**Background**

Owners of small off-grid solar systems often wire four panels in parallel to one 30 A charge controller. Each panel ends in one plug and one receptacle of the common 4 mm solar connector system. They need a pair of ready-made four-way branch leads: one joins the four positives, the other the four negatives. The leads hang outdoors behind the panels for years and are never parted under load.

**Goals**

- Each lead: four branches of one connector gender, one trunk of the other; the two leads are opposite.
- 7.5 A per branch, 30 A in the trunk, 1000 V DC.
- Contact resistance 0.5 milliohm at most.
- At least 100 mm of free cable on each branch; a lead at most 360 mm long, laid straight.
- Mating force 50 N at most. Every cable and mated joint holds an 80 N pull and parts only on purpose.
- Factory cost of 6 euros a pair or less.

**Constraints**

- 100,000 pairs a year.
- Everything passes a 50 x 22 mm cable slot in the mounting frame.
- At most 280 g a pair.
- -40 to +85 °C, rain and sun; IP67 when mated. Unmated, a 12 mm finger touches no metal.
- IEC 62852 connectors, EN 50618 cable, class II insulation, creepage of 14 mm or more. Plastics that hold live metal are rated V-0.
- Receptacle face, fixed by the system: sleeve 12 mm; mouth 9.7 mm, 5 mm deep; bore 8.1 mm, 23 mm deep from the face; pin 4.0 mm; two latch slots 6.8 x 2.2 mm.
- Plug face, likewise: barrel 8.0 mm, 22.5 mm long, whose first 4.5 mm is a 9.2 mm step with an O-ring; two latch arms; the socket begins within 1.5 mm of the tip.

The designer's answer:

## What the currents and pulls ask

Each lead is one electrical node with five ends. Four branches of 7.5 A add up to 30 A in the trunk, so the trunk connector sets the contact sections. At the allowed 0.5 milliohm it makes 30² x 0.0005 = 0.45 W.

An 80 N pull on a cable passes through its gland to the housing, then through two latch arms at 40 N each. If the gland slips, the crimp and the contact's retention must carry it.

I use 4 mm² branch cable (1.9 A/mm²) and 6 mm² trunk cable (5 A/mm²). With 6 mm² branches, eight conductors of about 0.15 m gain 8 x 150 x 2 x 0.0089 = 21 g of copper, plus thicker jackets. That uses up nearly all of the mass limit. A 4 mm² trunk would make half as much heat again per metre.

## Joining five cables in a 50 x 22 mm slot

| Choice | Options | Decision |
|---|---|---|
| Junction | Screwed box with glands; moulded block | Moulded. Four 18.8 mm gland nuts are 75 mm wide abreast, or 37.6 mm high two by two. Neither passes the slot. |
| Branches | Two by two; flat row | Flat row. All five jackets lie in one parting plane; two by two needs a second. |
| Splice | Conductors gathered in a crimp sleeve; flat bar | Bar. At a 16.5 mm bend radius the outer cables need about 28 mm of length to move 15.45 mm inward. The bar is 6 mm deep. |
| Cable entry at connectors | Connector moulded onto the cable; screwed gland | Gland. One set of pieces fits the 5.5 and 6.1 mm jackets, and it can be retightened. |

The junction is 44 mm wide, 11.4 mm thick and 46 mm long over its collars. Each connector is 55 mm long from nut to tip. With 110 mm of free branch, the 360 mm limit leaves 94 mm for the free trunk. I take 60 mm, so a lead is 55 + 110 + 46 + 60 + 55 = 326 mm.

## Keeping water away from the splice

The copper bar is 35 x 6 x 1 mm. The trunk is welded at its middle, so each half carries 15 A through 6 mm². Two holes locate it in the mould; they lie between branch welds, where only 7.5 A passes.

The junction is moulded in two stages. A polypropylene inner moulding fixes the splice and sheathes the jacket ends. Six pins centre it in the second mould and retract while an elastomer fills that mould and covers it. Moulded stand-offs would make a cheaper mould, but at them the joint between the two layers would reach the surface only about 10 mm from the bar, 4 mm short of the creepage asked. Polypropylene comes in a V-0 grade, and an olefin-based elastomer bonds to it. The jackets are roughened and primed. The two layers together cover each branch jacket for 14.5 mm and the trunk's for 23.5 mm. About 4 mm of plastic or more surrounds the bar.

## A contact that takes 30 A and mates by hand

The pin is 4.0 mm across, with 6.4 mm² of copper round its hollow tip. The socket's thinnest wall leaves 4.7 mm², or 6.4 A/mm² at 30 A. Inside it sits a beryllium copper band with 11 bowed leaves. The pin lifts each by about 0.2 mm, for an estimated 2.5 N. At a friction of 0.3 that is 11 x 2.5 x 0.3 = 8 N of sliding force, which leaves most of the 50 N for the O-ring and latches. The pin's tip passes the leaves' crests by 6.5 mm.

A million contacts a year and the cost target decide how they are made. Turning a pin from 6.5 mm bar would cut away about three fifths of the copper. Cold forming wastes almost none.

Each contact has a round collar. It clicks past six legs of a steel retaining ring however it is turned. At 80 N the leg ends carry 80 / (6 x 1.2 x 0.2) = 56 MPa.

## Latches that a pull doesn't open

The hooks catch 0.7 mm behind the receptacle's bridges. A pull acts about 1 mm outside the arm's centreline and so bends the arm inward, towards release. An undercut pushes it outward. The two balance at tan a = 1.5 x 1.0 / 6.75, or about 13°, whatever the polyamide's stiffness. Hook and catch are therefore undercut by 15°.

The arm is 1.2 mm thick at its root and 0.9 mm at the hook. As a uniform beam it strains 1.5 x 1.2 x 0.7 / 6.75² = 2.8% on entry; the taper lowers this. It has yet to be compared with what the chosen grade allows when dry and cold; if it is too much, the arm must be thinner.

## Sealing and gripping the cable

The nut's 15° cone bends a crown's 12 fingers inward. They squeeze a silicone sleeve onto the jacket by 27% on average on a branch and 32% on a trunk. A cable pull draws the fingers deeper into the cone. Two lugs on the housing keep the crown from turning with the nut. The tight nut stands 0.8 mm clear of the flange, or 1.6 mm on a trunk, so it can be tightened further.

At the mating face, a 7.2 x 1.5 mm O-ring is squeezed 21%.

## Materials and processes at 100,000 pairs

| Piece | Per pair | Material | Process and what it asks |
|---|---|---|---|
| Plug and receptacle housings | 5 + 5 | PA6 V0 | Injection moulding: split halves, two axial cores, cored pockets, draft |
| Gland nut | 10 | PA6 V0 | Injection moulding with unscrewing core |
| Clamping crown | 10 | PA6 V0 | Injection moulding, all slots along the pull |
| Cable seal | 10 | Silicone | Compression moulding |
| Pins and sockets | 5 + 5 | Copper, tinned | Cold forming: round shapes, stepped hollows |
| Spring band | 5 | Beryllium copper, tinned | Stamped and folded |
| Retaining ring | 10 | Stainless spring steel 301 | Stamped and folded, butted seam |
| Splice bar | 2 | Copper, tinned | Stamped and tumbled |
| Inner moulding | 2 | PP V0 | Insert moulding |
| Junction body | 2 | TPE, flame-retardant | Overmoulding, steel shutting on the jackets, retracting pins |

The O-rings and cable are bought. Branch and trunk contacts differ only in their crimp barrels.

## Order of assembly

1. Weld four branches and a trunk to each bar; prepare the jackets.
2. Mould the inner layer, then the outer body.
3. Put the bands into the sockets and roll the rims in. Press the retaining rings into the housings. Fit the O-rings.
4. Thread nut, crown and seal onto each cable, then crimp on the contact.
5. Push the contact into its housing until it clicks.
6. Slide up the seal and crown; tighten the nut.
7. Test continuity and insulation.

## Check against the brief

| Target | Verdict |
|---|---|
| Four branches, one trunk, opposite leads | Met |
| 30 A, 1000 V DC | Sections sized; temperature rise and insulation to be tested |
| 0.5 milliohm | To be tested |
| Free branch 100 mm; lead 360 mm | Met: 110 and 326 mm |
| Slot 50 x 22 mm | Met: junction 44 x 11.4 mm, connectors 18.8 mm |
| 280 g a pair | Met by estimate: 250 g with cables |
| Mating force 50 N | To be tested |
| 80 N pull; parts only on purpose | To be tested at latch, gland and contact, and at the junction, where weld and primed jacket hold each cable. Missed if a plug is pushed in a quarter turn off, where it doesn't latch |
| IP67, -40 to +85 °C, rain and sun | To be tested |
| Connector faces | Mouth, bore and barrel met: mouth and bore have their sizes at their floors, the barrel at its root. Socket depth missed: it is 0.8 + 0.6 = 1.4 mm as drawn, but about 1.6 mm once the socket is pushed back onto the ring's legs, against 1.5 mm allowed. The socket must reach 0.2 mm further forward |
| IEC 62852, EN 50618, class II | Cable bought to its standard; connectors and insulation to be tested |
| 12 mm finger | Met for a round-ended one: the receptacle opens to 10.7 mm with the pin 10 mm deep, the plug to 5.1 mm with the socket 1.4 mm deep. The jointed test finger, which tapers, is still to be tried |
| Creepage 14 mm | Met as drawn in the mated connectors and along the jackets: least 14.5 mm. The joint between the junction's two mouldings comes out only along the jackets, and a branch jacket runs 8.5 + 6 = 14.5 mm from its end to the collar's tip. That leaves 0.5 mm for stripping and placing the jackets, which the welding fixture must keep. To be tested where the second mould's pins stood: the elastomer must close there |
| V-0 for plastics that hold live metal | Met by PA6 V0 and PP V0, still open for the elastomer. It touches the bar where it fills the holes of the first mould's pins, so it needs a V-0 grade too; as yet it is only specified as flame-retardant |
| 6 euros | Not costed, and to be costed before release; cold-formed contacts, tin plating and shared gland pieces serve it |

Weak spots, of which I accept only the last; the others stay open:

- The bore is round, so a plug turned a quarter turn goes in without latching. The user must hear the click, or a tug can part the joint under load and draw an arc. Plug and receptacle each need a stop that blocks a turned mate before the pin reaches the spring band; its shape has to be worked out on other makers' connectors, since the panels bring the other half of each branch joint.
- The retaining ring's barbs press on the polyamide with about 80 / (6 x 2 x 0.2) = 33 MPa. The pull test must include a hot one; if the polyamide creeps, the barbs must be wider.
- At the finger tips the cable seal is squeezed by about half, so it may take a set. If it leaks or slips after heat ageing, its sleeve must be thinner there.
- The receptacle's lead-in leaves only 0.3 mm of wall beside the latch slots at the face. Unless trial mouldings fill it soundly, the lead-in must be narrower.
- The pin's depth must be gauged with other makers' plugs.
- The junction can't be repaired; a damaged lead is replaced whole.

The model that follows has neither the socket's further reach nor the stops against a turned mate yet, and both hold up its release. Once they are made, try plug and receptacle each on other makers' connectors, where they must stop short a quarter turn off and still latch when straight. Before release, also cut sample junctions open to see that the elastomer has closed where the pins stood.

design.py (build123d, millimetres) builds the pieces and their assembly, and ends with product, the parts list, where each made piece names the folder of its shop programs. Its other words: bodies: what moves as one, the first standing still; joins: how the copies of a body hold; flexible: thin and springy; order: each copy with the way it comes from, and how far; show: about six seconds of the product at work; stands: false if it is held, hung or bolted down; limbs: a latch, tab or flap that bends as part of its piece; yearly: how many are made in a year; spec: the ratings, loads, sizes and flows of such a product; tools: tool points with their payload; harnesses: wires and cables with their ends, holds and runs, cut to length.

FILE: design.py
import math

from build123d import *


# Every piece of a connector lies along Z and mates toward +Z, with z = 0 at the face of a branch's gland nut.
DRAFT, BORE_DRAFT = 1, 0.5

# Both housings
BODY_D, FLATS, BLEND_R = 18.8, 10.4, 4
FLANGE_Z = (0.8, 2.5)  # a tight nut stands clear of the flange, with half a turn in hand
COLLAR_D, COLLAR_Z, CONE_Z = 13.2, 4.8, 7.2
POCKET_X, POCKET_W, POCKET_DEPTH = 6.1, 2.4, 3.5
THREAD_D, THREAD_PITCH, STUB_L = 15, 1.5, 8  # gland thread
LUG_W, LUG_L = 2, 0.8  # two lugs keep the crown from turning with the nut
SEAT_D, SEAT_Z = 10, -5.5  # the cable seal's seat
CHAMBER_D, STEP_Z = 7.5, 10  # the retaining ring's bore, and the step that stops both ring and contact

# Receptacle: PV male face (sleeve 12, mouth 9.7 x 5, bore 8.1 to 23 deep, pin 4); mouth and bore are these sizes at their floors
RECEPTACLE_L, SLEEVE_D = 35, 12
MOUTH_D, MOUTH_L, BORE_D, BORE_L = 9.7, 5, 8.1, 23
ENTRY_D, LEAD_IN = 10.7, 1  # cones lead the O-ring into the mouth and the nose into the bore
RECEPTACLE_POCKETS = [(3, 10.5), (12, 23)]
BRIDGE_L, NOTCH_L, NOTCH_SLOPE = 6.3, 4.8, 0.8
NOTCH_X = 5.3  # the notch's floor, which stops a pressed arm
SLOT_IN, SLOT_OUT, SLOT_W = 5.7, 7.9, 6.8
GUIDE_D = 4.2  # the hole that centres the pin

# Plug: PV female face (barrel 8.0 x 22.5, the first 4.5 a step of 9.2 with an O-ring, two latch arms)
PLUG_L, PLUG_CORE_D = 12.5, 11
NOSE_D, NOSE_TIP_D, NOSE_L, NOSE_FLATS = 8, 7.6, 22.5, 7
SHOULDER_D, SHOULDER_L = 9.2, 4.5
ORING_ID, ORING_CORD, ORING_Z = 7.2, 1.5, PLUG_L + 2.6  # drawn free: the groove stretches it 3%, the mouth squeezes it 21%
GROOVE_D, GROOVE_W = 7.4, 2  # the groove's floor
LIP_D, LIP_L = 4.8, 0.8
NOSE_BORE_D = 5.45
PLUG_POCKETS = [(3, 11.3)]
ARM_IN, ARM_OUT, ARM_W, ARM_L = (6.6, 6.9, 7.2), 7.8, 5.8, 10.4  # inner face at root, hook and tip
HOOK_X, HOOK_Z, ARM_TIP_X = SLOT_OUT + 0.7, BRIDGE_L + 0.45, SLOT_OUT - 0.3
UNDERCUT = 15  # of hook and catch, so that a pull draws the hook further in
LATCH_SWING = 9

# Gland nut
NUT_L, NUT_BAND, NUT_END_D, NUT_HOLE_D = 20, 6.5, 16.6, 7.6
FLUTES, FLUTE_W, FLUTE_DEPTH = 12, 2, 0.6
NUT_THREAD_L, NUT_FLOOR_Z = 9.2, -18
NUT_CONE, NUT_CONE_Z = 15, -16.3  # the cone's half angle, and where it bears on the fingers
TRUNK_NUT_Z = -0.8  # on the thicker cable the nut is tight half a turn sooner

# Crown and cable seal
CROWN_D, CROWN_ID, CROWN_RING, CROWN_L = 13, 9.9, 2, 9
FINGERS, FINGER_T, FINGER_GAP, FINGER_ID = 12, 1.1, 0.6, (9.6, 9.4)  # free bore at root and tip
FINGER_CLOSE = 0.8  # how far the tight nut bends each finger in
SEAL_D, SEAL_BEAD_D, SEAL_BORE = 9.8, 10.6, 5.4
CROWN_TIP_Z = -STUB_L - CROWN_L

# Contacts, cold-formed in one piece: crimp barrel, shank, collar, and pin or socket
PIN_D, PIN_TIP_Z, PIN_HOLLOW_D = 4, RECEPTACLE_L - 10, 2.8
PIN_HOLLOW_L = 8
SOCKET_D, SOCKET_TIP_Z = 5.3, PLUG_L + NOSE_L - LIP_L - 0.6  # PV female: the contact begins within 1.5 of the nose's tip
RIM_D, RIM_L = 4.2, 0.6  # the socket's rim, rolled in over the band
SOCKET_BORES = [(4.7, 12), (4.2, 22)]  # diameter and depth: the band's seat, and the hollow behind it
SHANK_D, STOP_D, STOP_Z = 5.3, 6.5, (8, STEP_Z - 0.05)  # the collar, between the ring's legs and the step
BARREL_D, BARREL_Z, CRIMP_Z = 4.6, (-1, 6), (0, 5)
# Barrel's bore, and its bore and hexagon once crimped, which press the strands to 82%
BRANCH_CRIMP, TRUNK_CRIMP = (2.9, 2.05, 3.9), (3.4, 2.5, 3.8)  # for 4 and 6 mm2

# Band and retaining ring are folded many-sided instead of rolled round
# A leaf, leg or barb is a row of (bend in degrees, straight run); sides count both ways from the one opposite the seam.
# Spring band: it goes in hoop first, and the tips of its bowed leaves lie on the bore, behind the socket's rim.
# Drawn free: the socket closes it by 0.03, and a pin lifts each leaf by 0.2, at about 2.5 N.
BAND = dict(count=12, t=0.2, r=0.4, apothem=2.12, seam=0.4, length=2.5)
LEAF_W, LEAF, LEAF_SIDES = 0.9, [(3.5, 4.8), (-8.4, 3.7)], range(-5, 6)
BAND_Z = SOCKET_TIP_Z - SOCKET_BORES[0][1]
# Retaining ring: a butted sleeve, pressed home on the step. Barbs bite in the housing; legs close behind the contact's collar
RING = dict(count=8, t=0.2, r=0.8, apothem=3.4, seam=0.04, length=10)
BARB_W, BARB, LEG_W, LEG, RING_SIDES = 2, [(-30, 0.6)], 1.2, [(6.7, 5.9)], (-3, -2, -1, 1, 2, 3)
WINDOW_W, WINDOW_Z = 1.7, (1.8, 8.2)  # each leg stands in a window
RING_Z = STEP_Z - RING["length"]
TONGUE_RADIUS = 1.5  # barbs, legs and leaves bend along the grain, at this many corner radii

# Junction: X across, Y toward the trunk, y = 0 at the face that the branches leave
BRANCH_PITCH, BRANCH_D, TRUNK_D = 10.3, 5.5, 6.1
BRANCH_X = [(k - 1.5) * BRANCH_PITCH for k in range(4)]
JUNCTION_T, JUNCTION_CORNER, JUNCTION_EDGE = 11.4, 4, 3.7
JUNCTION_STEPS = [(22, 19.5), (12, 28)]  # half width, and the y that it reaches
BRANCH_COLLAR, TRUNK_COLLAR = (9.4, 8.6, 6), (10.6, 9.2, 40)  # root, tip, reach
INNER_W, INNER_T, INNER_Y = 39.6, 5.2, (6.5, 17.2)
STEM_W, STEM_T, STEM_Y = 19, 4, 25  # the inner moulding round the trunk
BOSS_D, BOSS_Y = 8.4, (2.5, 26)  # it sheathes each jacket as far as this
BAR_L, BAR_Y, BAR_Z = 35, (9.5, 15.5), (-1.2, -0.2)  # the splice bar
BAR_HOLE_D, BAR_HOLES = 2, [(side * BRANCH_PITCH, sum(BAR_Y) / 2) for side in (1, -1)]  # for the first mould's pins
JACKET_Y = (BAR_Y[0] - 1, BAR_Y[1] + 1)  # where the jackets end, 14.5 or more inside the collars' tips
WELD_H, BRANCH_WELD_W, TRUNK_WELD_W = 1.4, 2.9, 4.3  # 4 and 6 mm2 of strands, resistance-welded flat onto the bar

FROM_BASE = (Align.CENTER, Align.CENTER, Align.MIN)


def slope(length, angle=BORE_DRAFT):
    return length * math.tan(math.radians(angle))


def turned(*points):
    """A solid of revolution about Z through (radius, z) points."""
    with BuildPart() as part:
        with BuildSketch(Plane.XZ):
            Polygon(*points, align=None)
        revolve(axis=Axis.Z)
    return part.part


def housing_body(length, core_d, pockets):
    """Flat-sided body with its cored pockets, flange, collar and threaded stub."""
    with BuildPart() as body:
        with BuildSketch(Plane.XZ), Locations((0, sum(FLANGE_Z) / 2)):
            Rectangle(BODY_D + 2, FLANGE_Z[1] - FLANGE_Z[0])
        extrude(amount=BODY_D / 2 + 1, both=True, taper=BORE_DRAFT)
        with BuildSketch(Plane.XY.offset(length)) as section:
            Rectangle(BODY_D + 2, FLATS)
            Circle(core_d / 2)
            fillet(section.vertices().filter_by(lambda v: abs(v.X) < core_d / 2), BLEND_R)
        extrude(amount=sum(FLANGE_Z) / 2 - length)
        Cylinder(BODY_D / 2, 3 * length, mode=Mode.INTERSECT)
        for side in (1, -1):
            with BuildSketch(Plane.XZ.offset(side * FLATS / 2)):
                for z0, z1 in pockets:
                    with Locations((POCKET_X, (z0 + z1) / 2), (-POCKET_X, (z0 + z1) / 2)):
                        RectangleRounded(POCKET_W, z1 - z0, 0.4)
            extrude(amount=-side * POCKET_DEPTH, taper=DRAFT, mode=Mode.SUBTRACT)
        with Locations((0, 0, -STUB_L)):  # the lugs, which the bore parts
            Cylinder(CROWN_D / 2, 2 * LUG_L)
            with GridLocations(0, CROWN_D + LUG_W, 1, 2):
                Box(CROWN_D, CROWN_D, 2 * LUG_L, mode=Mode.SUBTRACT)
        r, z = THREAD_D / 2, sum(FLANGE_Z) / 2
        add(turned((0, -STUB_L), (r - 0.8, -STUB_L), (r, 0.8 - STUB_L), (r, z), (COLLAR_D / 2, z), (COLLAR_D / 2, COLLAR_Z),
                   (core_d / 2 - 0.1, CONE_Z), (0, CONE_Z)))
    return body.part


def rear_bore(*front):
    """Seal seat and ring's bore, each with a lead-in, then the given (radius, z) points of the contact's guide."""
    seat, chamber, end = SEAT_D / 2, CHAMBER_D / 2 + slope(STEP_Z - SEAT_Z - 1), -STUB_L - LUG_L
    return turned((0, end), (seat + 0.65, end), (seat + 0.6, -STUB_L), (seat, 0.8 - STUB_L), (seat, SEAT_Z), (chamber + 0.35, SEAT_Z), (chamber, SEAT_Z + 1),
                  (CHAMBER_D / 2, STEP_Z), *front, (0, front[-1][1]))


def receptacle_bores():
    """The room of the rear core, and that of the front core with its two latch slots."""
    face, ledge, floor, mouth, bore = RECEPTACLE_L, RECEPTACLE_L - MOUTH_L, RECEPTACLE_L - BORE_L, MOUTH_D / 2, BORE_D / 2
    rear = rear_bore((GUIDE_D / 2 + 0.5, STEP_Z), (GUIDE_D / 2, STEP_Z + 0.7), (GUIDE_D / 2, floor))
    with BuildPart() as front:
        add(turned((0, floor), (bore, floor), (bore + slope(ledge - LEAD_IN - floor), ledge - LEAD_IN), (mouth, ledge),
                   (mouth + slope(MOUTH_L - LEAD_IN), face - LEAD_IN), (ENTRY_D / 2, face), (0, face)))
        with BuildSketch(Plane.XY.offset(face - BRIDGE_L - 0.3)):
            with GridLocations(SLOT_IN + SLOT_OUT, 0, 2, 1):
                Rectangle(SLOT_OUT - SLOT_IN, SLOT_W)
        extrude(amount=BRIDGE_L + 0.3, taper=-BORE_DRAFT)
    return rear, front.part


def make_receptacle():
    catch = RECEPTACLE_L - BRIDGE_L
    with BuildPart() as part:
        add(housing_body(RECEPTACLE_L, SLEEVE_D, RECEPTACLE_POCKETS))
        with BuildSketch(Plane.XZ):  # notches in which the hooks catch
            x0, x1 = NOTCH_X, BODY_D / 2 + 0.5
            Polygon((x0, catch - NOTCH_L), (x1, catch - NOTCH_L - NOTCH_SLOPE), (x1, catch + slope(x1 - SLOT_OUT, UNDERCUT)),
                    (SLOT_OUT - 0.4, catch - slope(0.4, UNDERCUT)), (x0, catch - slope(0.4, UNDERCUT)), align=None)
            mirror(about=Plane.YZ)
        extrude(amount=FLATS / 2 + 0.2, both=True, taper=-DRAFT, mode=Mode.SUBTRACT)
        add(receptacle_bores(), mode=Mode.SUBTRACT)
    return part.part


def plug_bores():
    """The room of the rear core, and that of the front core, which forms the lip ahead of the socket."""
    tip, r, lip = PLUG_L + NOSE_L, NOSE_BORE_D / 2, LIP_D / 2
    return (rear_bore((r + slope(tip - LIP_L - STEP_Z), STEP_Z), (r, tip - LIP_L)),
            turned((0, tip - LIP_L), (lip, tip - LIP_L), (lip, tip - 0.3), (lip + 0.15, tip), (0, tip)))


def make_plug():
    root, tip, step = PLUG_L + SHOULDER_L, PLUG_L + NOSE_L, SHOULDER_D / 2
    g0, g1 = ORING_Z - GROOVE_W / 2, ORING_Z + GROOVE_W / 2
    with BuildPart() as part:
        add(housing_body(PLUG_L, PLUG_CORE_D, PLUG_POCKETS))
        with BuildSketch(Plane.XZ), Locations((0, PLUG_L)):  # draft on the mating face
            Rectangle(BODY_D + 2, 1, align=(Align.CENTER, Align.MIN))
        extrude(amount=BODY_D / 2, both=True, taper=-BORE_DRAFT, mode=Mode.SUBTRACT)
        add(turned((0, PLUG_L - 1), (step, PLUG_L - 1), (step, g0 - 0.05), (GROOVE_D / 2, g0), (GROOVE_D / 2, g1), (step, g1 + 0.05), (step, root - 0.2),
                   (NOSE_D / 2, root + 0.4), (NOSE_TIP_D / 2, tip - 0.3), (NOSE_TIP_D / 2 - 0.3, tip), (0, tip)))
        with BuildSketch(Plane.XZ):  # flats on the nose, which follow its taper
            flat = NOSE_FLATS / 2
            Polygon((flat + (NOSE_D - NOSE_TIP_D) / 2, root + 0.7), (step, root + 0.7), (step, tip), (flat, tip), align=None)
            mirror(about=Plane.YZ)
        extrude(amount=NOSE_D / 2, both=True, mode=Mode.SUBTRACT)
        with BuildSketch(Plane.XZ):  # latch arms, with lead-in ramps
            with Locations((0, PLUG_L)):
                Polygon((ARM_IN[0] - 0.8, -0.5), (ARM_OUT, -0.5), (ARM_OUT, HOOK_Z), (HOOK_X, HOOK_Z - slope(HOOK_X - ARM_OUT, UNDERCUT)),
                        (HOOK_X, HOOK_Z + 0.5), (ARM_TIP_X, ARM_L), (ARM_IN[2], ARM_L), (ARM_IN[1], HOOK_Z), (ARM_IN[0], 0.5), align=None)
            mirror(about=Plane.YZ)
        extrude(amount=ARM_W / 2, both=True, taper=BORE_DRAFT)
        add(plug_bores(), mode=Mode.SUBTRACT)
    return part.part


def nut_bore():
    r, end, closed = THREAD_D / 2, -NUT_THREAD_L, FINGER_ID[1] / 2 + FINGER_T - FINGER_CLOSE
    cone = [(closed + slope(z - NUT_CONE_Z, NUT_CONE), z) for z in (end - 0.8, NUT_FLOOR_Z)]
    return turned((0, 0), (r + 0.3, 0), (r, -0.3), (r, end), *cone, (NUT_HOLE_D / 2, NUT_FLOOR_Z), (NUT_HOLE_D / 2, -NUT_L), (0, -NUT_L))


def make_nut():
    band, end = BODY_D / 2 - slope(NUT_BAND), NUT_END_D / 2
    with BuildPart() as part:
        add(turned((0, 0), (BODY_D / 2, 0), (band, -NUT_BAND), (end, -NUT_L), (0, -NUT_L)))
        fillet(part.edges().filter_by(GeomType.CIRCLE).sort_by(Axis.Z)[0], 1.2)
        with BuildPart(mode=Mode.PRIVATE) as flute:
            for r, z, w in ((band, -NUT_BAND, FLUTE_W), (end, -NUT_L, FLUTE_W + 0.3)):
                with BuildSketch(Plane.XY.offset(z)), Locations((r - FLUTE_DEPTH, 0)):
                    Rectangle(2, w, align=(Align.MIN, Align.CENTER))
            loft()
        with PolarLocations(0, FLUTES, start_angle=15):
            add(flute.part, mode=Mode.SUBTRACT)
        add(nut_bore(), mode=Mode.SUBTRACT)
    return part.part


def crown_bore():
    """The bore, and two notches for the housing's lugs."""
    with BuildPart() as bore:
        add(turned((0, -STUB_L), (CROWN_ID / 2, -STUB_L), (FINGER_ID[0] / 2, -STUB_L - CROWN_RING), (FINGER_ID[1] / 2, CROWN_TIP_Z), (0, CROWN_TIP_Z)))
        with BuildSketch(Plane.XY.offset(-STUB_L)):
            Rectangle(LUG_W + 0.3, CROWN_D + 1)
        extrude(amount=-LUG_L - 0.1, taper=3 * DRAFT)
    return bore.part


def make_crown():
    """Drawn free: the nut's cone bends the fingers in by FINGER_CLOSE, to a bore of 7.8."""
    root, tip, r = -STUB_L - CROWN_RING, CROWN_TIP_Z, FINGER_ID[1] / 2 + FINGER_T
    with BuildPart() as part:
        add(turned((0, -STUB_L), (CROWN_D / 2, -STUB_L), (CROWN_D / 2, root + 0.5), (FINGER_ID[0] / 2 + FINGER_T, root), (r, NUT_CONE_Z), (r - 0.3, tip), (0, tip)))
        with BuildSketch(Plane.XY.offset(root)), PolarLocations(r - FINGER_T / 2, FINGERS, start_angle=180 / FINGERS):
            Rectangle(2.4, FINGER_GAP)
        extrude(amount=tip - root, taper=-BORE_DRAFT, mode=Mode.SUBTRACT)
        add(crown_bore(), mode=Mode.SUBTRACT)
    return part.part


def seal_bore():
    end, r = CROWN_TIP_Z, SEAL_BORE / 2
    return turned((0, SEAT_Z), (r, SEAT_Z), (r, end + 0.4), (r + 0.3, end), (0, end))


def make_seal():
    """70 Shore A, drawn free: the seat squeezes its bead 13% or more onto the cable, the closed fingers its sleeve 27% on average."""
    end, r, bead = CROWN_TIP_Z, SEAL_D / 2, SEAL_BEAD_D / 2
    with BuildPart() as part:
        add(turned((0, SEAT_Z), (bead, SEAT_Z), (bead, -STUB_L), (r, -STUB_L), (r, end + 0.3), (r - 0.3, end), (0, end)))
        add(seal_bore(), mode=Mode.SUBTRACT)
    return part.part


def make_oring():
    with BuildPart() as part:
        Torus((ORING_ID + ORING_CORD) / 2, ORING_CORD / 2)
    return part.part


def pin_front():
    """(radius, z) points from the collar to the axis: the pin, with its tapered, hollow tip."""
    r, hollow, tip = PIN_D / 2, PIN_HOLLOW_D / 2, PIN_TIP_Z
    return [(r + 0.2, STOP_Z[1]), (r, STOP_Z[1] + 0.3), (r, tip - 0.8), (hollow + 0.25, tip), (hollow, tip), (hollow, tip - PIN_HOLLOW_L + 0.4), (0, tip - PIN_HOLLOW_L)]


def socket_front(rolled=True):
    """The same for the socket; until the band is in, its mouth is an open cone."""
    r, tip, ((seat, seat_z), (hollow, floor)) = SOCKET_D / 2, SOCKET_TIP_Z, [(d / 2, SOCKET_TIP_Z - depth) for d, depth in SOCKET_BORES]
    rim = [(r, tip - 0.4), (seat + 0.05, tip), (RIM_D / 2 + 0.1, tip), (RIM_D / 2, tip - 0.2)] if rolled else [(r, tip + 0.15), (seat + 0.12, tip + 0.15)]
    return [(r, STOP_Z[1]), *rim, (seat, tip - RIM_L), (seat, seat_z), (hollow, seat_z), (hollow, floor + 0.5), (0, floor)]


def contact_rear(bore, closed=None):
    """(radius, z) points from the axis to the collar's front: the barrel, with a lead-in for the strands, then shank and collar."""
    (end, floor), c, r, shank, stop = BARREL_Z, bore / 2, BARREL_D / 2, SHANK_D / 2, STOP_D / 2
    waist = [(closed / 2, z) for z in CRIMP_Z[::-1]] if closed else []
    return [(0, floor + 0.4), (c, floor), *waist, (c, end + 0.3), (c + 0.2, end), (r, end), (r, floor), (shank, floor + 0.7),
            (shank, STOP_Z[0]), (stop, STOP_Z[0]), (stop, STOP_Z[1] - 0.1), (stop - 0.1, STOP_Z[1])]


def contact(front, crimp):
    """A contact as crimped, with six flats on its barrel."""
    (bore, closed, flats), (z0, z1), r = crimp, CRIMP_Z, BARREL_D / 2
    with BuildPart() as part:
        add(turned(*contact_rear(bore, closed), *front))
        with BuildPart(mode=Mode.PRIVATE) as jaw:
            with BuildSketch(Plane.XZ):
                Polygon((flats / 2, z0), (r + 0.1, z0 - 0.8), (r + 0.1, z1 + 0.8), (flats / 2, z1), align=None)
            extrude(amount=r, both=True)
        with PolarLocations(0, 6):
            add(jaw.part, mode=Mode.SUBTRACT)
    return part.part


def make_pin(crimp=BRANCH_CRIMP):
    return contact(pin_front(), crimp)


def make_socket(crimp=BRANCH_CRIMP):
    return contact(socket_front(), crimp)


def bent_strip(start, way, bends, t, r):
    """Side view of a strip that leaves start along way (+1 or -1 in y); bends are (degrees toward -x, straight after)."""
    with BuildSketch() as side:
        with BuildLine() as middle:
            at, heading = Vector(start), Vector(0, way)
            for angle, run in bends:
                arc = JernArc(at, heading, r + t / 2, way * angle)
                at, heading = arc @ 1 + (arc % 1) * run, arc % 1
                Line(arc @ 1, at)
        trace(middle.line, t)
    return side.sketch


def sleeve(count, t, r, apothem, seam, length):
    """A many-sided sleeve from z = 0, with its seam in the middle of the side toward +Y."""
    with BuildPart() as part:
        with BuildSketch():
            for size, corner, mode in ((apothem + t, r + t, Mode.ADD), (apothem, r, Mode.SUBTRACT)):
                with BuildSketch(mode=mode) as outline:
                    RegularPolygon(size, count, major_radius=False, rotation=180 / count)
                    fillet(outline.vertices(), corner)
            Rectangle(seam, 2 * apothem, align=(Align.CENTER, Align.MIN), mode=Mode.SUBTRACT)
        extrude(amount=length)
    return part.part


def on_sides(sides, count, **_):
    return Locations(*[Rot(Z=360 * k / count - 90) for k in sides])


def tongue(z, way, bends, width, t, r, apothem, **_):
    """A barb, leg or leaf that leaves a sleeve's wall at z."""
    with BuildPart() as part:
        with BuildSketch(Plane.XZ):
            add(bent_strip((apothem + t / 2, z), way, bends, t, TONGUE_RADIUS * r))
        extrude(amount=width / 2, both=True)
    return part.part


def make_band():
    leaf = tongue(BAND["length"], 1, LEAF, LEAF_W, **BAND)
    with BuildPart() as part:
        add(sleeve(**BAND))
        with on_sides(LEAF_SIDES, **BAND):
            add(leaf)
    return part.part


def make_ring():
    leg, barb = tongue(WINDOW_Z[0], 1, LEG, LEG_W, **RING), tongue(0, -1, BARB, BARB_W, **RING)
    with BuildPart() as part:
        add(sleeve(**RING))
        with on_sides(RING_SIDES, **RING):
            with Locations((RING["apothem"], 0, WINDOW_Z[0])):
                Box(1, WINDOW_W, WINDOW_Z[1] - WINDOW_Z[0], align=FROM_BASE, mode=Mode.SUBTRACT)
            add([leg, barb])
    return part.part


def across(y):
    """The plane across the junction at y; its normal points toward the trunk."""
    return Plane((0, y, 0), x_dir=(1, 0, 0), z_dir=(0, 1, 0))


def make_bar():
    with BuildPart() as part:
        with BuildSketch(Plane.XY.offset(BAR_Z[0])):
            with Locations((0, sum(BAR_Y) / 2)):
                RectangleRounded(BAR_L, BAR_Y[1] - BAR_Y[0], 0.5)
            with Locations(BAR_HOLES):
                Circle(BAR_HOLE_D / 2, mode=Mode.SUBTRACT)
        extrude(amount=BAR_Z[1] - BAR_Z[0])
    return part.part


def splice(reach=50):
    """The bar with its five cables, which run straight out of the junction."""
    with BuildPart() as part:
        add(make_bar())
        for xs, y, out, d, wide in ((BRANCH_X, JACKET_Y[0], -1, BRANCH_D, BRANCH_WELD_W), ([0], JACKET_Y[1], 1, TRUNK_D, TRUNK_WELD_W)):
            with BuildSketch(across(y)), Locations([(x, 0) for x in xs]):
                Circle(d / 2)
            extrude(amount=out * reach)
            with BuildSketch(across(y)), Locations([(x, -BAR_Z[1] - WELD_H / 2) for x in xs]):
                Rectangle(wide, WELD_H)
            extrude(amount=-out * (BAR_Y[1] - JACKET_Y[0] - 0.5))
    return part.part


def inner_body():
    with BuildPart() as part:
        with BuildSketch(), Locations((0, sum(INNER_Y) / 2)):
            RectangleRounded(INNER_W, INNER_Y[1] - INNER_Y[0], 2.2)
        extrude(amount=INNER_T / 2, taper=DRAFT)
        fillet(part.edges().group_by(Axis.Z)[-1], 1)
        with BuildSketch(), Locations((0, (BAR_Y[0] + STEM_Y) / 2)):
            RectangleRounded(STEM_W, STEM_Y - BAR_Y[0], 2)
        extrude(amount=STEM_T / 2, taper=DRAFT)
        mirror(about=Plane.XY)
        with BuildSketch(across(BOSS_Y[0])), GridLocations(BRANCH_PITCH, 0, 4, 1):
            Circle(BOSS_D / 2)
        extrude(amount=JACKET_Y[0] + 1.5 - BOSS_Y[0])
        with BuildSketch(across(BOSS_Y[1])):
            Circle(BOSS_D / 2)
        extrude(amount=JACKET_Y[1] - 1.5 - BOSS_Y[1])
        for z, way in zip(BAR_Z, (-1, 1)):  # the mould's pins pinch the bar; the outer body fills their holes
            with BuildSketch(Plane.XY.offset(z)), Locations(BAR_HOLES):
                Circle(BAR_HOLE_D / 2 + 0.4)
            extrude(amount=way * INNER_T, taper=-DRAFT, mode=Mode.SUBTRACT)
        with Locations(BAR_HOLES):
            Cylinder(BAR_HOLE_D / 2, INNER_T, mode=Mode.SUBTRACT)
    return part.part


def make_inner():
    with BuildPart() as part:
        add(inner_body())
        add(splice(), mode=Mode.SUBTRACT)
    return part.part


def junction_body():
    (w1, y1), (w2, y2) = JUNCTION_STEPS
    with BuildPart() as part:
        with BuildSketch() as plan:
            Polygon((-w1, 0), (w1, 0), (w1, y1), (w2, y1), (w2, y2), (-w2, y2), (-w2, y1), (-w1, y1), align=None)
            fillet(plan.vertices(), JUNCTION_CORNER)
        extrude(amount=JUNCTION_T / 2)
        draft(part.faces().filter_by(Axis.Z, reverse=True), Plane.XY, DRAFT)
        fillet(part.edges().group_by(Axis.Z)[-1], JUNCTION_EDGE)
        mirror(about=Plane.XY)
        for x, y, out, (root, tip, reach) in [(x, JUNCTION_EDGE, -1, BRANCH_COLLAR) for x in BRANCH_X] + [(0, y2 - JUNCTION_CORNER, 1, TRUNK_COLLAR)]:
            length = reach - out * y
            with Locations(Location((x, y, 0), (-90 * out, 0, 0))):
                add(turned((0, 0), (root / 2, 0), (tip / 2, length - 0.8), (tip / 2 - 0.6, length), (0, length)))
    return part.part


def make_junction():
    with BuildPart() as part:
        add(junction_body())
        add([inner_body(), splice()], mode=Mode.SUBTRACT)
    return part.part


def pose(x, y, z, yaw, rise, roll):
    """A connector that faces -Y, turned by yaw, raised by rise and rolled about its axis."""
    return Pos(x, y, z) * Rot(Z=yaw) * Rot(X=90 - rise) * Rot(Z=roll)


def lay(x, y, z, yaw, rise, roll):
    return Pos(x, y, z) * Rot(Z=yaw) * Rot(X=rise) * Rot(Y=roll)


RECEPTACLES = [pose(-71.7, 18.5, 9.4, -22.5, 0, 101), pose(-48.8, 17, 9.5, -14, 2, 110), pose(-27.4, 18, 9.6, -11, 2.5, 107),
               pose(-6, 18.5, 9.5, -7, 1.5, 128), pose(53.4, 197, 149.5, 184, 53, 104)]
PLUGS = [pose(16.1, 3.5, 9.4, 0.5, -1.5, 6), pose(36, 0, 9.4, 0.5, -1.5, 17), pose(56.5, 0, 9.7, 3, 4, 15),
         pose(76.7, 0, 10.4, 7, 5.5, 4), pose(-38.5, 197.5, 156.5, 204, 44, 5)]
JUNCTIONS = [lay(-15.3, 112, 76, 11, 44, 51), lay(47.6, 113, 65.5, -7, 38, -37)]
GLANDS = RECEPTACLES + PLUGS
NUTS = [at * Pos(Z=TRUNK_NUT_Z if n % 5 == 0 else 0) for n, at in enumerate(GLANDS, 1)]
BRANCH_L, TRUNK_L = 110, 60  # free cable between a collar and a nut; each branch bows through three points
BRANCH_WAYS = [[(-20, 83, 58), (-28, 69, 34), (-47, 55, 16)], [(-15, 92, 54), (-21, 80, 28), (-35, 61, 12)],
               [(-8, 101, 47), (-11, 88, 22), (-19, 64, 9)], [(-3, 107, 42), (1, 92, 19), (0, 66, 8)],
               [(28, 99, 39), (20, 77, 23), (16, 49, 13)], [(35, 94, 44), (31, 72, 26), (33, 45, 14)],
               [(45, 89, 48), (44, 69, 26), (51, 45, 12)], [(54, 84, 52), (55, 65, 29), (66, 43, 14)]]

if __name__ == "__main__":
    receptacle, plug, nut, crown, seal, oring = make_receptacle(), make_plug(), make_nut(), make_crown(), make_seal(), make_oring()
    pin, socket, trunk_pin, trunk_socket = make_pin(), make_socket(), make_pin(TRUNK_CRIMP), make_socket(TRUNK_CRIMP)
    band, ring, bar, inner, junction = make_band(), make_ring(), make_bar(), make_inner(), make_junction()
    assembly = Compound(children=[
        *[at * junction for at in JUNCTIONS],  # Junction body
        *[at * inner for at in JUNCTIONS],  # Inner moulding
        *[at * bar for at in JUNCTIONS],  # Splice bar
        *[at * receptacle for at in RECEPTACLES],  # Receptacle housing
        *[at * pin for at in RECEPTACLES[:4]],  # Pin contact
        RECEPTACLES[4] * trunk_pin,  # Trunk pin contact-1
        *[at * plug for at in PLUGS],  # Plug housing
        *[at * socket for at in PLUGS[:4]],  # Socket contact
        PLUGS[4] * trunk_socket,  # Trunk socket contact-1
        *[at * Pos(Z=BAND_Z) * band for at in PLUGS],  # Spring band
        *[at * Pos(Z=ORING_Z) * oring for at in PLUGS],  # O-ring
        *[at * Pos(Z=RING_Z) * ring for at in GLANDS],  # Retaining ring
        *[at * seal for at in GLANDS],  # Cable seal
        *[at * Rot(Z=90) * crown for at in GLANDS],  # Clamping crown
        *[at * nut for at in NUTS],  # Gland nut
    ])


def point(at, x=0, y=0, z=0):
    return [round(v, 3) for v in (at * Pos(x, y, z)).position]


def way(at, x=0, y=0, z=0):
    return [round(v, 5) for v in (at * Pos(x, y, z)).position - at.position]


HOUSINGS = [f"{kind} housing-{k}" for kind in ("Receptacle", "Plug") for k in range(1, 6)]
CONTACTS = [f"{kind} contact-{k}" if k < 5 else f"Trunk {kind.lower()} contact-1" for kind in ("Pin", "Socket") for k in range(1, 6)]
LEADS = {"plus": [1, 2, 3, 4, 10], "minus": [6, 7, 8, 9, 5]}  # connectors of each lead, the trunk's last


def branch_curve(at, x, ways, gland, steps=12):
    """Points along the bow of a branch cable, from its collar to its nut."""
    start, end = at * Pos(x, -BRANCH_COLLAR[2]), gland * Pos(Z=-NUT_L)
    bow = Spline(start.position, *ways, end.position, tangents=(-at.y_axis.direction, gland.z_axis.direction), tangent_scalars=(1, 1))
    return [point(Pos(bow @ (k / steps))) for k in range(1, steps)]


def harness(lead, net):
    """Five cables, each from its weld on the splice bar, out through a collar and in through a gland to its contact."""
    at, ends, holds, runs, cables = JUNCTIONS[lead], {}, {}, [], []
    for n, x in zip(LEADS[net], [*BRANCH_X, 0]):
        gland, grip, jacket = GLANDS[n - 1], CROWN_TIP_Z, BARREL_Z[0] - 1
        start, collar, out = (BAR_Y[0] - 0.5, -BRANCH_COLLAR[2], -1) if x else (BAR_Y[1] + 0.5, TRUNK_COLLAR[2], 1)
        ends[f"s{n}"] = {"on": f"Splice bar-{lead + 1}", "by": "weld", "at": point(at, x, start), "out": way(at, y=out)}
        ends[f"c{n}"] = {"on": CONTACTS[n - 1], "drawn": CONTACTS[n - 1], "by": "MC4", "at": point(gland, z=jacket), "out": way(gland, z=-1),
                         "fitted_in_place": True, "after": f"@socket {n}" if n > 5 else CONTACTS[n - 1]}
        holds[f"j{n}"] = {"by": f"Junction body-{lead + 1}", "at": point(at, x, collar - out), "along": way(at, y=out), "after": f"Junction body-{lead + 1}"}
        holds[f"g{n}"] = {"by": f"Cable seal-{n}", "at": point(gland, z=grip), "along": way(gland, z=1), "after": f"Cable seal-{n}"}
        free = (BRANCH_L if x else TRUNK_L) + 1 + NUT_L + grip
        curve = branch_curve(at, x, BRANCH_WAYS[4 * lead + BRANCH_X.index(x)], gland) if x else []
        runs += [[f"s{n}", abs(collar - start) - 2, f"j{n}"], {"via": [f"j{n}", free, *curve, f"g{n}"], "dressed": bool(curve)},
                 [f"g{n}", jacket - grip, f"c{n}"]]
        cables.append({"kind": f"1x{4 if x else 6} solar cable 1000 V", "d": BRANCH_D if x else TRUNK_D, "from": f"s{n}", "to": f"c{n}",
                       "cores": [[net, "1", "1", "black", 7.5 if x else 30]]})
    return {"name": f"Lead {net}", "after": f"Splice bar-{lead + 1}", "ends": ends, "holds": holds, "runs": runs, "cables": cables}


def connector_steps(n):
    """Nut, crown and seal wait on the cable while the contact is crimped on and the housing clicks over it; then they slide up and the nut is tightened."""
    at, held = GLANDS[n - 1], CONTACTS[n - 1]
    back, front, steps = way(at, z=-1), way(at, z=1), []
    shell = [{"put": [HOUSINGS[n - 1]]}, {"put": [f"Retaining ring-{n}"], "from": back, "travel": 22}]
    if n > 5:
        shell.append({"put": [f"O-ring-{n - 5}"], "from": front, "travel": 25})
        steps.append({"group": f"socket {n}", "steps": [{"put": [held]}, {"put": [f"Spring band-{n - 5}"], "from": front, "travel": 15}]})
    return steps + [{"put": [f"@socket {n}" if n > 5 else held], "from": front, "travel": 10},
                    {"group": f"housing {n}", "steps": shell}, {"put": [f"@housing {n}"], "from": front, "travel": 46},
                    *[{"put": [f"{piece}-{n}"], "from": back, "travel": 20} for piece in ("Cable seal", "Clamping crown", "Gland nut")]]


def latch(k, side):
    """A latch arm bends about its root, toward the nose."""
    x0, x1 = sorted((side * (ARM_IN[0] - 1), side * (HOOK_X + 0.5)))
    return {"name": f"latch {k}{'a' if side > 0 else 'b'}", "of": f"Plug housing-{k}", "box": [[x0, -ARM_W, PLUG_L + 0.1], [x1, ARM_W, PLUG_L + ARM_L + 1]],
            "at": point(PLUGS[k - 1], side * (ARM_IN[0] + ARM_OUT) / 2, 0, PLUG_L), "axis": way(PLUGS[k - 1], y=-side), "range": [0, LATCH_SWING]}


def gland_thread(male, z0, z1):
    return [{"male": male, "d": THREAD_D, "pitch": THREAD_PITCH, "from": [0, 0, z0], "to": [0, 0, z1]}]


STUB_THREAD, NUT_THREAD = gland_thread(True, FLANGE_Z[0] - 0.3, -STUB_L), gland_thread(False, 0, -NUT_THREAD_L)
LATCHES = [latch(k, side) for k in range(1, 6) for side in (1, -1)]
BLACK = {"material": "PA6 V0", "finish": "black plastic"}
CRIMPED = {"material": "copper ETP", "finish": "tin", "set": True}

product = {
    "name": "Four-to-one solar branch lead pair",
    "yearly": 100000,
    "pieces": {
        "Junction body": {"folder": "junction_body", "material": "TPE", "finish": "black rubber"},  # a flame-retardant TPV for 125 C
        "Inner moulding": {"folder": "inner_moulding", "material": "PP V0", "finish": "black plastic"},
        "Splice bar": {"folder": "splice_bar", "material": "copper ETP", "finish": "tin"},
        "Receptacle housing": {"folder": "receptacle_housing", **BLACK, "threads": STUB_THREAD},
        "Plug housing": {"folder": "plug_housing", **BLACK, "threads": STUB_THREAD},
        "Pin contact": {"folder": "pin_contact", **CRIMPED},
        "Trunk pin contact": {"folder": "trunk_pin_contact", **CRIMPED},
        "Socket contact": {"folder": "socket_contact", **CRIMPED},
        "Trunk socket contact": {"folder": "trunk_socket_contact", **CRIMPED},
        "Spring band": {"folder": "spring_band", "material": "beryllium copper", "finish": "tin", "flexible": True},  # mill-hardened strip
        "O-ring": {"bought": f"ORING {ORING_ID}x{ORING_CORD}", "material": "silicone", "finish": "#d8452a rubber"},
        "Retaining ring": {"folder": "retaining_ring", "material": "stainless spring steel 301", "finish": "stainless steel", "flexible": True},
        "Cable seal": {"folder": "cable_seal", "material": "silicone", "finish": "black rubber"},
        "Clamping crown": {"folder": "clamping_crown", **BLACK, "flexible": True},
        "Gland nut": {"folder": "gland_nut", **BLACK, "threads": NUT_THREAD},
    },
    "bodies": {"leads": []},  # two separate leads, whose cables bend
    "joins": [
        *[[f"Inner moulding-{k}", f"Splice bar-{k}", "overmould"] for k in (1, 2)],
        *[[f"Junction body-{k}", f"Inner moulding-{k}", "overmould"] for k in (1, 2)],
        *[[f"Retaining ring-{n}", housing, "press"] for n, housing in enumerate(HOUSINGS, 1)],  # six barbs bite 0.2 deep, 4 mm inside the bore
        *[[f"Retaining ring-{n}", held, "snap"] for n, held in enumerate(CONTACTS, 1)],
        *[[f"Spring band-{k}", socket, "press"] for k, socket in enumerate(CONTACTS[5:], 1)],  # sprung in, and shut in by the rolled rim
    ],
    "harnesses": [harness(lead, net) for lead, net in enumerate(LEADS)],
    "order": [
        # the two bodies are moulded in place over the splice and its cables, whose jackets are roughened and primed there
        *[{"put": [f"{piece}-{k}"], "from": way(at, z=1), "travel": 15} for k, at in enumerate(JUNCTIONS, 1) for piece in ("Splice bar", "Inner moulding", "Junction body")],
        *[step for n in range(1, 11) for step in connector_steps(n)],
    ],
    "limbs": LATCHES,
    "show": [{"move": {arm["name"]: swing for arm in LATCHES}, "seconds": seconds} for _ in range(3) for swing, seconds in ((LATCH_SWING, 1.4), (0, 0.6))],
    "stands": False,
    "spec": {"volts": 1000, "amps": 30, "hz": 0, "ka": 0.04, "watts_lost": 2, "ip": "IP67", "grams": 250,  # loss and mass of both leads, with their cables
             "swap": {"pull": way(PLUGS[0], z=-1), "grip": "Plug housing-1", "release": "latch 1a", "live": False, "tools": True},  # both arms are pressed at once
             "mates": [[housing, "PV female" if n > 4 else "PV male", point(at, z=PLUG_L if n > 4 else RECEPTACLE_L), way(at, z=1)] for n, (housing, at) in enumerate(zip(HOUSINGS, GLANDS))]},
}
